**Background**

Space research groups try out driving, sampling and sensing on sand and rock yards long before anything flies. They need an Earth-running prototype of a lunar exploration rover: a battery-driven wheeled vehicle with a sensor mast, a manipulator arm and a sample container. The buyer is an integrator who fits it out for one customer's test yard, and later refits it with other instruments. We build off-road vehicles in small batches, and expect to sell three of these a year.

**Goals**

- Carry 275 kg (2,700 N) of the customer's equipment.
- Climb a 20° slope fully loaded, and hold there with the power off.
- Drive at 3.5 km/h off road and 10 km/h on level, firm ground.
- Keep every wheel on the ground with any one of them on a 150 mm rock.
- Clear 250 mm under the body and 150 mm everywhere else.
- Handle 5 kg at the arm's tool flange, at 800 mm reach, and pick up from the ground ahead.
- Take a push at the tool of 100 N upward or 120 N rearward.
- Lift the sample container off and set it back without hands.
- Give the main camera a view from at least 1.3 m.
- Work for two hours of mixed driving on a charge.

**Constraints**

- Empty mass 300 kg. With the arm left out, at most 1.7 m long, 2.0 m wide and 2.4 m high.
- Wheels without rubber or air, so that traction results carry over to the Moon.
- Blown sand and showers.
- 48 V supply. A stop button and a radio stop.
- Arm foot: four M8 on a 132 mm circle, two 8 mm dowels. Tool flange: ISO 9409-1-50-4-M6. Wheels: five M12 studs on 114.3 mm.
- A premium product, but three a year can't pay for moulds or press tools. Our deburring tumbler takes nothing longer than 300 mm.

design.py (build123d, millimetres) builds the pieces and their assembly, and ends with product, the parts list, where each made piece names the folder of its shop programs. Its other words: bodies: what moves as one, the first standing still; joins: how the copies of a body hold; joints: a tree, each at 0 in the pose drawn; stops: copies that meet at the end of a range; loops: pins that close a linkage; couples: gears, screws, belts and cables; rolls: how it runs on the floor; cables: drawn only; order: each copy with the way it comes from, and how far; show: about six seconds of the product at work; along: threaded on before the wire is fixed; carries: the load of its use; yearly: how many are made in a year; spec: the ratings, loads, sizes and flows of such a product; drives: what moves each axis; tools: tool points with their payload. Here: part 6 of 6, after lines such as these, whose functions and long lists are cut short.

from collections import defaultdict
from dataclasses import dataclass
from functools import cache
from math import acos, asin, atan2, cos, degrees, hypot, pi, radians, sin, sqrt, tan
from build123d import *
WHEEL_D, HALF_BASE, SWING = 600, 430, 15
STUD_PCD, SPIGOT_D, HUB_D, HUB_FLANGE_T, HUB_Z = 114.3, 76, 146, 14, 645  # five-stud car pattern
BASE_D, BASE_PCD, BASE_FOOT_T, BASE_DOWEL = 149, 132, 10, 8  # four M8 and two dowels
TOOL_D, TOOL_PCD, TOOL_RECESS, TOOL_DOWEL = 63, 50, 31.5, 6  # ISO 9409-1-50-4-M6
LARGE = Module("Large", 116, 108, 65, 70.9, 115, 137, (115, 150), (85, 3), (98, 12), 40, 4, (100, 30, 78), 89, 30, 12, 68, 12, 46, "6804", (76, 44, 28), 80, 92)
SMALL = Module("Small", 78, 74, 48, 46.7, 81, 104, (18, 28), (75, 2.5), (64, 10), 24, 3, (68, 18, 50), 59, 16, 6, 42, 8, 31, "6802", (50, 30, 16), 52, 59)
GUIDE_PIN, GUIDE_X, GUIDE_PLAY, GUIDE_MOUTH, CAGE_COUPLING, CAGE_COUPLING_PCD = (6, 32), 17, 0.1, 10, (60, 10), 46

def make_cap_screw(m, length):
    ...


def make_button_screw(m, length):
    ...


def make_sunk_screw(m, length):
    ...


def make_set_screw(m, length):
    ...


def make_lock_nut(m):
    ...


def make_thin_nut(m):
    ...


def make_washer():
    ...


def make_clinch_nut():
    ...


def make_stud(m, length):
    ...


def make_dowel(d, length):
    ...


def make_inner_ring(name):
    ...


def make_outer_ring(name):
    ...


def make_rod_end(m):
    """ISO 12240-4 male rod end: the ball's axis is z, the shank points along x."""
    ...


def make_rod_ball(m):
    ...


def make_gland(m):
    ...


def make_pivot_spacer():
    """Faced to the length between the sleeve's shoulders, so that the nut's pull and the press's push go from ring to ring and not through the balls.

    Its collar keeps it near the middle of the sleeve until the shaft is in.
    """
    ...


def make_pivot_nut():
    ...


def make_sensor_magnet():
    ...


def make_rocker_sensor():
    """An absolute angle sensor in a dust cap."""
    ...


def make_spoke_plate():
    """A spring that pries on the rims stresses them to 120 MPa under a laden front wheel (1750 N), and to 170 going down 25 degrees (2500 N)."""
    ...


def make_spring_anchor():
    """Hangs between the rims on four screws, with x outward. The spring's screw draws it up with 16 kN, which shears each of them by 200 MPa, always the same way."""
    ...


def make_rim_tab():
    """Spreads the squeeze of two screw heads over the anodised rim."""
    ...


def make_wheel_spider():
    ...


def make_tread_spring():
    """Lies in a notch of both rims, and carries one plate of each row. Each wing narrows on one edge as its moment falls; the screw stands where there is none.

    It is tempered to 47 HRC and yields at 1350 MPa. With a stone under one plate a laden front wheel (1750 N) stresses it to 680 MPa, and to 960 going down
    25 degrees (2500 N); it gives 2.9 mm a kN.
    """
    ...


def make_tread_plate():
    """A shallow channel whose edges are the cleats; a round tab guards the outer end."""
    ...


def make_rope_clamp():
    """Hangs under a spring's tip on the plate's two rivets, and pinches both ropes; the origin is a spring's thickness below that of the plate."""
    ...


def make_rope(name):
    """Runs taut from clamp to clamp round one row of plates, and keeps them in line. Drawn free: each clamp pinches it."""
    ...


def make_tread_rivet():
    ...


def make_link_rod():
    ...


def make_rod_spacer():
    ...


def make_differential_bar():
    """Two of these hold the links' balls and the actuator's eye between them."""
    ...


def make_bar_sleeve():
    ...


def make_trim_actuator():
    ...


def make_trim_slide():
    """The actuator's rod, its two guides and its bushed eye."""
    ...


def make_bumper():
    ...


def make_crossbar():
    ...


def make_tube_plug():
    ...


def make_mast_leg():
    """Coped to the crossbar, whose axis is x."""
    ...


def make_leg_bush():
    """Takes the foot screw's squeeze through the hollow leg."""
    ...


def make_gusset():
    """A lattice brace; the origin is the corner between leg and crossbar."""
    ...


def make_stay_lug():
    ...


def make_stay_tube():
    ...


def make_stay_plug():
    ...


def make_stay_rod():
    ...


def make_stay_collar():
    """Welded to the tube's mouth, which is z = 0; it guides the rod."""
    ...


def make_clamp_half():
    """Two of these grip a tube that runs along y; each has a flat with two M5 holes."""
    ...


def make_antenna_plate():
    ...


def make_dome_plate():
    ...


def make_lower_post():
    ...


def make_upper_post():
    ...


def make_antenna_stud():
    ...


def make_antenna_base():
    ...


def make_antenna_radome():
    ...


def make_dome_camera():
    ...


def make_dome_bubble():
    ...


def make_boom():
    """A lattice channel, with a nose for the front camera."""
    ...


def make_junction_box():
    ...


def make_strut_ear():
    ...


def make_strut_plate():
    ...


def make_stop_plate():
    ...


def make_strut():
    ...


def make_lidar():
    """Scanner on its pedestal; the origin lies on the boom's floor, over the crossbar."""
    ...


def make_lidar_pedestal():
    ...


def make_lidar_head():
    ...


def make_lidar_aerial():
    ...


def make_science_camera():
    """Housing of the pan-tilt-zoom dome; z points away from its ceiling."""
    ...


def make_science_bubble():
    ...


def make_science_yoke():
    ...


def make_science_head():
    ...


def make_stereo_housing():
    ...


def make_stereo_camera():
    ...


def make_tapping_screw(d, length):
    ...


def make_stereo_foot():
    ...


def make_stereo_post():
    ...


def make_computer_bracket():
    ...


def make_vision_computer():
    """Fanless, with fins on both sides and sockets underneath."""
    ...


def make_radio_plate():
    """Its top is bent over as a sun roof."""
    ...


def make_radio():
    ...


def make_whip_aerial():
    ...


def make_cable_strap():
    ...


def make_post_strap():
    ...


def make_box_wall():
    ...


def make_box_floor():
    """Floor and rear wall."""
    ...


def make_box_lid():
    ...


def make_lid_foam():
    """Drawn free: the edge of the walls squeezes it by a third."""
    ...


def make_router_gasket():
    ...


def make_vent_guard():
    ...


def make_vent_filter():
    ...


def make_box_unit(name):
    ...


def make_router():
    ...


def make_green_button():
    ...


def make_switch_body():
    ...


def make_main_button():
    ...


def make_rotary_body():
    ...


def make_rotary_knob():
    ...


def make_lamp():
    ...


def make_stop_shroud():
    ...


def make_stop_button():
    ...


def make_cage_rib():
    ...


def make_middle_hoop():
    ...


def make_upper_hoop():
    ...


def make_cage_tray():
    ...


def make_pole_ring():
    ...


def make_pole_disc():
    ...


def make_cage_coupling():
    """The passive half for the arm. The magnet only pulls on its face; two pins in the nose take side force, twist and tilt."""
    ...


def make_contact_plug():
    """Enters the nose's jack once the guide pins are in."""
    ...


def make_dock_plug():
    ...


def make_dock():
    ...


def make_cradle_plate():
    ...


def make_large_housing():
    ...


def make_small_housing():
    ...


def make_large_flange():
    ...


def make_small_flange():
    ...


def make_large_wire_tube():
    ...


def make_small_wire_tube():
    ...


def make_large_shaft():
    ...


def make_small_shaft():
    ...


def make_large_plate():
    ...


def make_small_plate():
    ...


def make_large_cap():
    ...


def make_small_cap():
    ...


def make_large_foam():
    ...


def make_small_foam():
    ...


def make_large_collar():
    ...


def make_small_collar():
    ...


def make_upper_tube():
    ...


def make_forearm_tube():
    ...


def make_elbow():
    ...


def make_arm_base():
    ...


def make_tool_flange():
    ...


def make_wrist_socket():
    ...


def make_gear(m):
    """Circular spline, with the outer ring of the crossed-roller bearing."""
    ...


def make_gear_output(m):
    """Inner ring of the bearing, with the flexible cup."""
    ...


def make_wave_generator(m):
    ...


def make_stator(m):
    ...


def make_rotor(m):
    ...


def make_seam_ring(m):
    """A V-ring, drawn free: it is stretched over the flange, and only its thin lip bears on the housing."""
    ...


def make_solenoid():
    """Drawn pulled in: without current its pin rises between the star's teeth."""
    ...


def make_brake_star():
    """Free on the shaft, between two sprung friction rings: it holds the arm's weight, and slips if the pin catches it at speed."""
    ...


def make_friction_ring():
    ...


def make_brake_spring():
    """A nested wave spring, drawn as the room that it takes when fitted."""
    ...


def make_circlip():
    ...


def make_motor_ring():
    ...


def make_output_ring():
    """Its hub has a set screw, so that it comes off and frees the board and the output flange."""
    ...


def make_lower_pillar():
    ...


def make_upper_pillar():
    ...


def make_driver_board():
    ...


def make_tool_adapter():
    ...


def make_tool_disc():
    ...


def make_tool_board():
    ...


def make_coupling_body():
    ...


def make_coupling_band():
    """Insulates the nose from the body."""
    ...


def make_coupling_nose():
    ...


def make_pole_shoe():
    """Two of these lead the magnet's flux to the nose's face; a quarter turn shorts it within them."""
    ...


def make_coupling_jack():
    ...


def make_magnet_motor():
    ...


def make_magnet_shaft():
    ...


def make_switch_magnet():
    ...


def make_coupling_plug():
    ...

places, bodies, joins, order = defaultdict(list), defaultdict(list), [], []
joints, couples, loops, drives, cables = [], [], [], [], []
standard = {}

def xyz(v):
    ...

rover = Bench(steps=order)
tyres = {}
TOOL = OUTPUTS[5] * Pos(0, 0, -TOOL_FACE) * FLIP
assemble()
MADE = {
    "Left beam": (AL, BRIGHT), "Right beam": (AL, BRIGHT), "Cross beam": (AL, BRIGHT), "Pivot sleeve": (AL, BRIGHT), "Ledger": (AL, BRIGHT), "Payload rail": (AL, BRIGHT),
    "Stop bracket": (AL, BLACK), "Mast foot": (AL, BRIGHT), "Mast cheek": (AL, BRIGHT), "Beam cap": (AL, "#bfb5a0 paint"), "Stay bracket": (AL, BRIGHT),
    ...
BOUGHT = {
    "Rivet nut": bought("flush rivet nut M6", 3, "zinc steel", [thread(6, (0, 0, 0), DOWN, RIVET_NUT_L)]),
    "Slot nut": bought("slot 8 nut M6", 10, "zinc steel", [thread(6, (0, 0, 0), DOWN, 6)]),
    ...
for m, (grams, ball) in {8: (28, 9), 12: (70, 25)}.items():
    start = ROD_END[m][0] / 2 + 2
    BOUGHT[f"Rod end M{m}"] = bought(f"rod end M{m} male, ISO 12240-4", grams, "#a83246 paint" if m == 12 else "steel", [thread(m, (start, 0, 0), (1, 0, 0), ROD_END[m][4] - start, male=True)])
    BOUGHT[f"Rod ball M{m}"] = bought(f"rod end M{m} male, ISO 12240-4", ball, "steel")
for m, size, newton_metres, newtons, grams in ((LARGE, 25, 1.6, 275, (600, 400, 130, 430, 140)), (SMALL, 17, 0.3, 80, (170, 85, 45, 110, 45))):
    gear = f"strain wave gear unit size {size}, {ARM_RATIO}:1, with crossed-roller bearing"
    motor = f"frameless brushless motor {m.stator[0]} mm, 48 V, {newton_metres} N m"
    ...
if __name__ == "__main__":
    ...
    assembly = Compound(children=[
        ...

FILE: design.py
        *[at * make_button_screw(8, 20) for at in places["Button screw M8x20"]],  # Button screw M8x20
        *[at * make_bumper() for at in places["Bumper"]],  # Bumper
        *[at * make_inner_ring("6012") for at in places["Inner ring 6012"]],  # Inner ring 6012
        *[at * make_outer_ring("6012") for at in places["Outer ring 6012"]],  # Outer ring 6012
        *[at * make_pivot_spacer() for at in places["Pivot spacer"]],  # Pivot spacer
        *[at * make_pivot_nut() for at in places["Pivot nut"]],  # Pivot nut
        *[at * make_sensor_magnet() for at in places["Sensor magnet"]],  # Sensor magnet
        *[at * make_rocker_sensor() for at in places["Rocker sensor"]],  # Rocker sensor
        *[at * make_cap_screw(4, 12) for at in places["Cap screw M4x12"]],  # Cap screw M4x12
        *[at * make_trim_actuator() for at in places["Trim actuator"]],  # Trim actuator
        *[at * make_trim_slide() for at in places["Trim slide"]],  # Trim slide
        *[at * make_cap_screw(6, 20) for at in places["Cap screw M6x20"]],  # Cap screw M6x20
        *[at * make_bar_sleeve() for at in places["Bar sleeve"]],  # Bar sleeve
        *[at * make_differential_bar() for at in places["Differential bar"]],  # Differential bar
        *[at * make_lock_nut(12) for at in places["Lock nut M12"]],  # Lock nut M12
        *[at * make_cap_screw(12, 50) for at in places["Cap screw M12x50"]],  # Cap screw M12x50
        *[at * make_link_rod() for at in places["Link rod"]],  # Link rod
        *[at * make_thin_nut(12) for at in places["Thin nut M12"]],  # Thin nut M12
        *[at * make_rod_end(12) for at in places["Rod end M12"]],  # Rod end M12
        *[at * make_rod_ball(12) for at in places["Rod ball M12"]],  # Rod ball M12
        *[at * make_rod_spacer() for at in places["Rod spacer"]],  # Rod spacer
        *[at * make_box_floor() for at in places["Box floor"]],  # Box floor
        *[at * make_box_wall() for at in places["Box wall"]],  # Box wall
        *[at * make_clinch_nut() for at in places["Clinch nut"]],  # Clinch nut
        *[at * make_gland(16) for at in places["Gland M16"]],  # Gland M16
        *[at * make_thin_nut(16) for at in places["Panel nut M16"]],  # Panel nut M16
        *[at * make_green_button() for at in places["Green button"]],  # Green button
        *[at * make_switch_body() for at in places["Switch body"]],  # Switch body
        *[at * make_main_button() for at in places["Main button"]],  # Main button
        *[at * make_rotary_body() for at in places["Rotary body"]],  # Rotary body
        *[at * make_rotary_knob() for at in places["Rotary knob"]],  # Rotary knob
        *[at * make_thin_nut(22) for at in places["Panel nut M22"]],  # Panel nut M22
        *[at * make_lamp() for at in places["Blue lamp"]],  # Blue lamp
        *[at * make_lamp() for at in places["Green lamp"]],  # Green lamp
        *[at * make_lamp() for at in places["Amber lamp"]],  # Amber lamp
        *[at * make_lamp() for at in places["Red lamp"]],  # Red lamp
        *[at * make_thin_nut(8) for at in places["Panel nut M8"]],  # Panel nut M8
        *[at * make_vent_filter() for at in places["Vent filter"]],  # Vent filter
        *[at * make_vent_guard() for at in places["Vent guard"]],  # Vent guard
        *[at * make_button_screw(4, 8) for at in places["Button screw M4x8"]],  # Button screw M4x8
        *[at * make_box_unit("Computer") for at in places["Computer"]],  # Computer
        *[at * make_box_unit("Arm controller") for at in places["Arm controller"]],  # Arm controller
        *[at * make_box_unit("Inertial unit") for at in places["Inertial unit"]],  # Inertial unit
        *[at * make_box_unit("Safety relay") for at in places["Safety relay"]],  # Safety relay
        *[at * make_box_unit("Service relay") for at in places["Service relay"]],  # Service relay
        *[at * make_box_unit("Panel module") for at in places["Panel module"]],  # Panel module
        *[at * make_box_unit("Converter 12 V") for at in places["Converter 12 V"]],  # Converter 12 V
        *[at * make_box_unit("Converter 24 V") for at in places["Converter 24 V"]],  # Converter 24 V
        *[at * make_box_unit("Ethernet switch") for at in places["Ethernet switch"]],  # Ethernet switch
        *[at * make_box_lid() for at in places["Box lid"]],  # Box lid
        *[at * make_lid_foam() for at in places["Lid foam"]],  # Lid foam
        *[at * make_router_gasket() for at in places["Router gasket"]],  # Router gasket
        *[at * make_router() for at in places["Router"]],  # Router
        *[at * make_arm_base() for at in places["Arm base"]],  # Arm base
        *[at * make_cap_screw(8, 30) for at in places["Cap screw M8x30"]],  # Cap screw M8x30
        *[at * make_lock_nut(8) for at in places["Lock nut M8"]],  # Lock nut M8
        *[at * make_large_housing() for at in places["Large housing"]],  # Large housing
        *[at * make_inner_ring("6804") for at in places["Inner ring 6804"]],  # Inner ring 6804
        *[at * make_outer_ring("6804") for at in places["Outer ring 6804"]],  # Outer ring 6804
        *[at * make_stator(LARGE) for at in places["Large stator"]],  # Large stator
        *[at * make_large_shaft() for at in places["Large shaft"]],  # Large shaft
        *[at * make_rotor(LARGE) for at in places["Large rotor"]],  # Large rotor
        *[at * make_inner_ring("6802") for at in places["Inner ring 6802"]],  # Inner ring 6802
        *[at * make_outer_ring("6802") for at in places["Outer ring 6802"]],  # Outer ring 6802
        *[at * make_large_plate() for at in places["Large plate"]],  # Large plate
        *[at * make_solenoid() for at in places["Solenoid"]],  # Solenoid
        *[at * make_brake_star() for at in places["Brake star"]],  # Brake star
        *[at * make_friction_ring() for at in places["Friction ring"]],  # Friction ring
        *[at * make_brake_spring() for at in places["Large brake spring"]],  # Large brake spring
        *[at * make_brake_spring() for at in places["Small brake spring"]],  # Small brake spring
        *[at * make_circlip() for at in places["Circlip"]],  # Circlip
        *[at * make_motor_ring() for at in places["Motor ring"]],  # Motor ring
        *[at * make_lower_pillar() for at in places["Lower pillar"]],  # Lower pillar
        *[at * make_driver_board() for at in places["Driver board"]],  # Driver board
        *[at * make_upper_pillar() for at in places["Upper pillar"]],  # Upper pillar
        *[at * make_gear(LARGE) for at in places["Large gear"]],  # Large gear
        *[at * make_gear_output(LARGE) for at in places["Large gear output"]],  # Large gear output
        *[at * make_wave_generator(LARGE) for at in places["Large wave generator"]],  # Large wave generator
        *[at * make_cap_screw(4, 30) for at in places["Cap screw M4x30"]],  # Cap screw M4x30
        *[at * make_large_flange() for at in places["Large flange"]],  # Large flange
        *[at * make_large_wire_tube() for at in places["Large wire tube"]],  # Large wire tube
        *[at * make_seam_ring(LARGE) for at in places["Large seam ring"]],  # Large seam ring
        *[at * make_output_ring() for at in places["Output ring"]],  # Output ring
        *[at * make_set_screw(3, 5) for at in places["Set screw M3x5"]],  # Set screw M3x5
        *[at * make_inner_ring("MR128") for at in places["Inner ring MR128"]],  # Inner ring MR128
        *[at * make_outer_ring("MR128") for at in places["Outer ring MR128"]],  # Outer ring MR128
        *[at * make_large_foam() for at in places["Large foam"]],  # Large foam
        *[at * make_large_cap() for at in places["Large cap"]],  # Large cap
        *[at * make_cap_screw(3, 8) for at in places["Cap screw M3x8"]],  # Cap screw M3x8
        *[at * make_sunk_screw(4, 12) for at in places["Sunk screw M4x12"]],  # Sunk screw M4x12
        *[at * make_upper_tube() for at in places["Upper tube"]],  # Upper tube
        *[at * make_large_collar() for at in places["Large collar"]],  # Large collar
        *[at * make_elbow() for at in places["Elbow"]],  # Elbow
        *[at * make_forearm_tube() for at in places["Forearm tube"]],  # Forearm tube
        *[at * make_small_collar() for at in places["Small collar"]],  # Small collar
        *[at * make_sunk_screw(3, 10) for at in places["Sunk screw M3x10"]],  # Sunk screw M3x10
        *[at * make_small_housing() for at in places["Small housing"]],  # Small housing
        *[at * make_stator(SMALL) for at in places["Small stator"]],  # Small stator
        *[at * make_small_shaft() for at in places["Small shaft"]],  # Small shaft
        *[at * make_rotor(SMALL) for at in places["Small rotor"]],  # Small rotor
        *[at * make_small_plate() for at in places["Small plate"]],  # Small plate
        *[at * make_gear(SMALL) for at in places["Small gear"]],  # Small gear
        *[at * make_gear_output(SMALL) for at in places["Small gear output"]],  # Small gear output
        *[at * make_wave_generator(SMALL) for at in places["Small wave generator"]],  # Small wave generator
        *[at * make_cap_screw(3, 16) for at in places["Cap screw M3x16"]],  # Cap screw M3x16
        *[at * make_small_flange() for at in places["Small flange"]],  # Small flange
        *[at * make_small_wire_tube() for at in places["Small wire tube"]],  # Small wire tube
        *[at * make_seam_ring(SMALL) for at in places["Small seam ring"]],  # Small seam ring
        *[at * make_small_foam() for at in places["Small foam"]],  # Small foam
        *[at * make_small_cap() for at in places["Small cap"]],  # Small cap
        *[at * make_tool_flange() for at in places["Tool flange"]],  # Tool flange
        *[at * make_wrist_socket() for at in places["Wrist socket"]],  # Wrist socket
        *[at * make_tool_adapter() for at in places["Tool adapter"]],  # Tool adapter
        *[at * make_dowel(TOOL_DOWEL, 14) for at in places["Dowel 6x14"]],  # Dowel 6x14
        *[at * make_cap_screw(6, 16) for at in places["Cap screw M6x16"]],  # Cap screw M6x16
        *[at * make_coupling_body() for at in places["Coupling body"]],  # Coupling body
        *[at * make_magnet_motor() for at in places["Magnet motor"]],  # Magnet motor
        *[at * make_magnet_shaft() for at in places["Magnet shaft"]],  # Magnet shaft
        *[at * make_switch_magnet() for at in places["Switch magnet"]],  # Switch magnet
        *[at * make_pole_shoe() for at in places["Pole shoe"]],  # Pole shoe
        *[at * make_coupling_band() for at in places["Coupling band"]],  # Coupling band
        *[at * make_coupling_nose() for at in places["Coupling nose"]],  # Coupling nose
        *[at * make_coupling_jack() for at in places["Coupling jack"]],  # Coupling jack
        *[at * make_cap_screw(4, 35) for at in places["Cap screw M4x35"]],  # Cap screw M4x35
        *[at * make_tool_disc() for at in places["Tool disc"]],  # Tool disc
        *[at * make_tool_board() for at in places["Tool board"]],  # Tool board
        *[at * make_sunk_screw(4, 20) for at in places["Sunk screw M4x20"]],  # Sunk screw M4x20
        *[at * make_cap_screw(4, 16) for at in places["Cap screw M4x16"]],  # Cap screw M4x16
        *[at * make_coupling_plug() for at in places["Coupling plug"]],  # Coupling plug
        *[at * make_cradle_plate() for at in places["Cradle plate"]],  # Cradle plate
        *[at * make_dock() for at in places["Dock"]],  # Dock
        *[at * make_pole_ring() for at in places["Pole ring"]],  # Pole ring
        *[at * make_cage_rib() for at in places["Cage rib"]],  # Cage rib
        *[at * make_cage_tray() for at in places["Cage tray"]],  # Cage tray
        *[at * make_middle_hoop() for at in places["Middle hoop"]],  # Middle hoop
        *[at * make_upper_hoop() for at in places["Upper hoop"]],  # Upper hoop
        *[at * make_pole_disc() for at in places["Pole disc"]],  # Pole disc
        *[at * make_dock_plug() for at in places["Dock plug"]],  # Dock plug
        *[at * make_cage_coupling() for at in places["Cage coupling"]],  # Cage coupling
        *[at * make_dowel(*GUIDE_PIN) for at in places["Dowel 6x32"]],  # Dowel 6x32
        *[at * make_contact_plug() for at in places["Contact plug"]],  # Contact plug
        *[at * make_sunk_screw(5, 25) for at in places["Sunk screw M5x25"]],  # Sunk screw M5x25
        *[at * make_stud(8, 30) for at in places["Stud M8x30"]],  # Stud M8x30
        *[at * make_crossbar() for at in places["Crossbar"]],  # Crossbar
        *[at * make_mast_leg() for at in places["Mast leg"]],  # Mast leg
        *[at * make_leg_bush() for at in places["Leg bush"]],  # Leg bush
        *[at * make_gusset() for at in places["Gusset"]],  # Gusset
        *[at * make_stay_lug() for at in places["Stay lug"]],  # Stay lug
        *[at * make_tube_plug() for at in places["Tube plug"]],  # Tube plug
        *[at * make_cap_screw(12, 90) for at in places["Cap screw M12x90"]],  # Cap screw M12x90
        *[at * make_stay_tube() for at in places["Stay tube"]],  # Stay tube
        *[at * make_stay_plug() for at in places["Stay plug"]],  # Stay plug
        *[at * make_stay_collar() for at in places["Stay collar"]],  # Stay collar
        *[at * make_stay_rod() for at in places["Stay rod"]],  # Stay rod
        *[at * make_cap_screw(5, 45) for at in places["Cap screw M5x45"]],  # Cap screw M5x45
        *[at * make_lock_nut(5) for at in places["Lock nut M5"]],  # Lock nut M5
        *[at * make_cap_screw(12, 40) for at in places["Cap screw M12x40"]],  # Cap screw M12x40
        *[at * make_cap_screw(12, 45) for at in places["Cap screw M12x45"]],  # Cap screw M12x45
        *[at * make_clamp_half() for at in places["Clamp half"]],  # Clamp half
        *[at * make_cap_screw(6, 25) for at in places["Cap screw M6x25"]],  # Cap screw M6x25
        *[at * make_dome_plate() for at in places["Dome plate"]],  # Dome plate
        *[at * make_sunk_screw(5, 12) for at in places["Sunk screw M5x12"]],  # Sunk screw M5x12
        *[at * make_dome_camera() for at in places["Dome camera"]],  # Dome camera
        *[at * make_dome_bubble() for at in places["Dome bubble"]],  # Dome bubble
        *[at * make_cap_screw(5, 14) for at in places["Cap screw M5x14"]],  # Cap screw M5x14
        *[at * make_antenna_plate() for at in places["Antenna plate"]],  # Antenna plate
        *[at * make_lower_post() for at in places["Lower post"]],  # Lower post
        *[at * make_cap_screw(5, 12) for at in places["Cap screw M5x12"]],  # Cap screw M5x12
        *[at * make_upper_post() for at in places["Upper post"]],  # Upper post
        *[at * make_post_strap() for at in places["Post strap"]],  # Post strap
        *[at * make_antenna_stud() for at in places["Antenna stud"]],  # Antenna stud
        *[at * make_antenna_base() for at in places["Antenna base"]],  # Antenna base
        *[at * make_antenna_radome() for at in places["Antenna radome"]],  # Antenna radome
        *[at * make_whip_aerial() for at in places["Whip aerial"]],  # Whip aerial
        *[at * make_stereo_foot() for at in places["Stereo foot"]],  # Stereo foot
        *[at * make_stereo_post() for at in places["Stereo post"]],  # Stereo post
        *[at * make_stereo_housing() for at in places["Stereo housing"]],  # Stereo housing
        *[at * make_stereo_camera() for at in places["Stereo camera"]],  # Stereo camera
        *[at * make_tapping_screw(2.9, 9.5) for at in places["Tapping screw 2.9x9.5"]],  # Tapping screw 2.9x9.5
        *[at * make_boom() for at in places["Boom"]],  # Boom
        *[at * make_strut_ear() for at in places["Strut ear"]],  # Strut ear
        *[at * make_junction_box() for at in places["Junction box"]],  # Junction box
        *[at * make_science_camera() for at in places["Science camera"]],  # Science camera
        *[at * make_science_bubble() for at in places["Science bubble"]],  # Science bubble
        *[at * make_science_yoke() for at in places["Science yoke"]],  # Science yoke
        *[at * make_science_head() for at in places["Science head"]],  # Science head
        *[at * make_lidar_pedestal() for at in places["Lidar pedestal"]],  # Lidar pedestal
        *[at * make_lidar() for at in places["Lidar"]],  # Lidar
        *[at * make_lidar_head() for at in places["Lidar head"]],  # Lidar head
        *[at * make_lidar_aerial() for at in places["Lidar aerial"]],  # Lidar aerial
        *[at * make_strut_plate() for at in places["Strut plate"]],  # Strut plate
        *[at * make_stop_plate() for at in places["Stop plate"]],  # Stop plate
        *[at * make_cap_screw(5, 16) for at in places["Cap screw M5x16"]],  # Cap screw M5x16
        *[at * make_strut() for at in places["Strut"]],  # Strut
        *[at * make_thin_nut(8) for at in places["Thin nut M8"]],  # Thin nut M8
        *[at * make_rod_end(8) for at in places["Rod end M8"]],  # Rod end M8
        *[at * make_rod_ball(8) for at in places["Rod ball M8"]],  # Rod ball M8
        *[at * make_stop_shroud() for at in places["Stop shroud"]],  # Stop shroud
        *[at * make_stop_button() for at in places["Stop button"]],  # Stop button
        *[at * make_computer_bracket() for at in places["Computer bracket"]],  # Computer bracket
        *[at * make_cap_screw(5, 30) for at in places["Cap screw M5x30"]],  # Cap screw M5x30
        *[at * make_radio_plate() for at in places["Radio plate"]],  # Radio plate
        *[at * make_radio() for at in places["Radio"]],  # Radio
        *[at * make_vision_computer() for at in places["Vision computer"]],  # Vision computer
        *[at * make_cable_strap() for at in places["Cable strap"]],  # Cable strap
        *[at * make_wheel_spider() for at in places["Wheel spider"]],  # Wheel spider
        *[at * make_spoke_plate() for at in places["Spoke plate"]],  # Spoke plate
        *[at * make_button_screw(6, 45) for at in places["Button screw M6x45"]],  # Button screw M6x45
        *[at * make_lock_nut(6) for at in places["Lock nut M6"]],  # Lock nut M6
        *[at * make_spring_anchor() for at in places["Spring anchor"]],  # Spring anchor
        *[at * make_rim_tab() for at in places["Rim tab"]],  # Rim tab
        *[at * make_tread_spring() for at in places["Tread spring"]],  # Tread spring
        *[at * make_tread_plate() for at in places["Tread plate"]],  # Tread plate
        *[at * make_rope("Inner rope") for at in places["Inner rope"]],  # Inner rope
        *[at * make_rope("Outer rope") for at in places["Outer rope"]],  # Outer rope
        *[at * make_rope_clamp() for at in places["Rope clamp"]],  # Rope clamp
        *[at * make_tread_rivet() for at in places["Tread rivet"]],  # Tread rivet
        *[at * make_washer() for at in places["Washer M12"]],  # Washer M12
    ])

product = {
    "name": "Lunar analogue rover",
    "yearly": 3,
    "pieces": {**{name: {"folder": name.lower().replace(" ", "_"), "material": material, "finish": finish} for name, (material, finish) in MADE.items()}, **BOUGHT, **standard},
    "bodies": dict(bodies),
    "joins": joins,
    "joints": joints,
    "loops": loops,
    "couples": couples,
    "stops": [{"joint": "left rocker", "at": at, "between": [bumper, "Left beam-1"]} for at, bumper in ((-SWING, "Bumper-1"), (SWING, "Bumper-2"))],
    "rolls": {"along": [0, -1, 0], "wheels": [[wheel, *plates] for wheel, plates in tyres.items()], "driven_by": "left front wheel"},  # all four are driven, and it steers by skidding
    "tools": [{"on": "Tool flange-1", "at": xyz(TOOL.position), "payload_kg": 5}],
    "drives": drives,
    # Supply rails
    #   48 V traction, 2 x 63 A: two packs of 36 Ah in parallel, through the fuse box with its isolator, to a contactor and an inverter on each side (12 mm leads, 2 x 10 mm2).
    #   48 V service, 20 A: from the fuse box into the avionics box (9 mm lead), through the service relay, to both converters and the Ethernet switch.
    #     The main switch holds that relay's coil, 40 mA: with it off, all rails below are dead, the contactors open and all brakes closed.
    # 48 V arm, 80 W: through the safety relay to the arm controller, then from board to board through the six hollow joints (1.7 A on 2 A plugs, with the RS-485 pair).
    #     A joint gives its rated torque or its top speed, not both: the controller slows loaded moves, to about 15 deg/s with 5 kg at full reach; the tool works at under 50 mm/s.
    #     The motors' 12 A flow between bridge and winding only. Braking energy goes to the controller's chopper, which stays on the bus when the relay opens; each board has a clamp diode.
    #   48 V arm brakes, 0.13 A: a wire of its own from the safety relay, by the controller's plug, to all six solenoids; no board can keep its brake open without it.
    #   24 V tool, 1 A: made from the arm's bus on the tool board in the coupling.
    #   24 V, 12 A: converter to the computer, the safety relay, the trim actuator, the wheel brakes, the panel module, and up the right leg to the junction box on the boom.
    #   12 V, 12 A: converter to the inertial unit, the router and the vision computer.
    #   PoE, 90 W: switch to the workspace cameras, the radio, and up the left leg to the junction box.
    # Loads and inputs
    #   Wheel motors, 36 A rated and 53 A peak: an 80 A inverter each, by a 13 mm lead (3 x 6 mm2) with a slack loop at the rocker's pivot, to the terminals in the hood.
    #   Motor encoders: the same inverter's encoder input, by a 6 mm lead beside it. Gear shift, 24 V 1 A: its shift output, by a 4 mm lead.
    #   Wheel brakes, 24 V 1.3 A: a 4 mm lead of its own to each, from the safety relay's contacts; nothing of the inverter's DC link reaches them.
    #     A 5 mm lead from the relay to each inverter carries both channels of its safe torque off, and puts its release contact in series with the brake, so that it can only close it.
    #   Panel: the first green button resets the safety relay. The second, the selector and the eight lamps have a socket each on the panel module, which the computer works by CAN.
    #   Rocker angle sensors: CAN from the inverter on their side. Trim actuator, 4 A: power from the safety relay (6 mm lead), CAN from the computer.
    #   Arm motors, 12 A rated and 16 A peak in the large joints: the bridge of the driver board in each joint, by 3 x 1 mm2 in a 17 A screw terminal.
    #   Brake solenoids and both encoder chips: the same board.
    #   Tool magnet, 24 V 0.3 A: the H-bridge of the tool board, which stops it at 0 and 90 degrees by the motor's potentiometer. The board hangs on the bus, through the wrist socket
    #     and a short lead, and gives the coupling's contacts 24 V and the data pair. Cage dock: a 24 V output of the arm controller, pulsed for the hand-over.
    #   Lidar, science camera, dome cameras, satellite receivers and whip aerial: the junction box. Stereo cameras: the vision computer.
    #   Stop button and radio stop: both channels run through the junction box and down the right leg to the safety relay. At once it cuts the wheels' brake leads, both inverters' torque and the trim,
    #   tells the computer, and has the arm controller ramp down; 0.5 s later it drops the contactors, the arm's rail and its brake wire. Each wheel brake takes 1.7 kJ from 12 km/h, laden.
    #   The computers stay on. There are no fans.
    "cables": cables,
    "order": order,
    "carries": [{"on": ["Payload rail-1", "Payload rail-2", "Payload rail-3", "Deck-1"], "newtons": 2700}],
    "spec": {
        "grams": 300000,
        "volts": 48,
        "mates": [["Tool flange-1", f"PCD {TOOL_PCD}"], ["Arm base-1", f"PCD {BASE_PCD}"], ["Hub-1", f"PCD {STUD_PCD}"]],
        "loads": [{"on": "Coupling nose-1", "newtons": newtons, "way": way} for newtons, way in ((100, [0, 0, 1]), (120, [0, 1, 0]))],
    },
    "show": [
        {"move": {"left drive": 480, "right drive": 480, "camera pan": 45, "camera tilt": 20}, "seconds": 1.6},
        {"move": {"shoulder": -72, "elbow": -53, "wrist 1": 88, "wrist 2": -20, "wrist 3": 90, "camera pan": 0, "camera tilt": 55}, "seconds": 1.3},
        {"move": {"tool magnet": 90, "wrist 2": 0}, "seconds": 1},
        {"move": {"shoulder": -5, "elbow": -33, "wrist 1": 2, "wrist 3": 0, "camera tilt": 35}, "seconds": 1.1},
        {"move": {"base": 122, "camera pan": -25}, "seconds": 1.2},
    ],
}
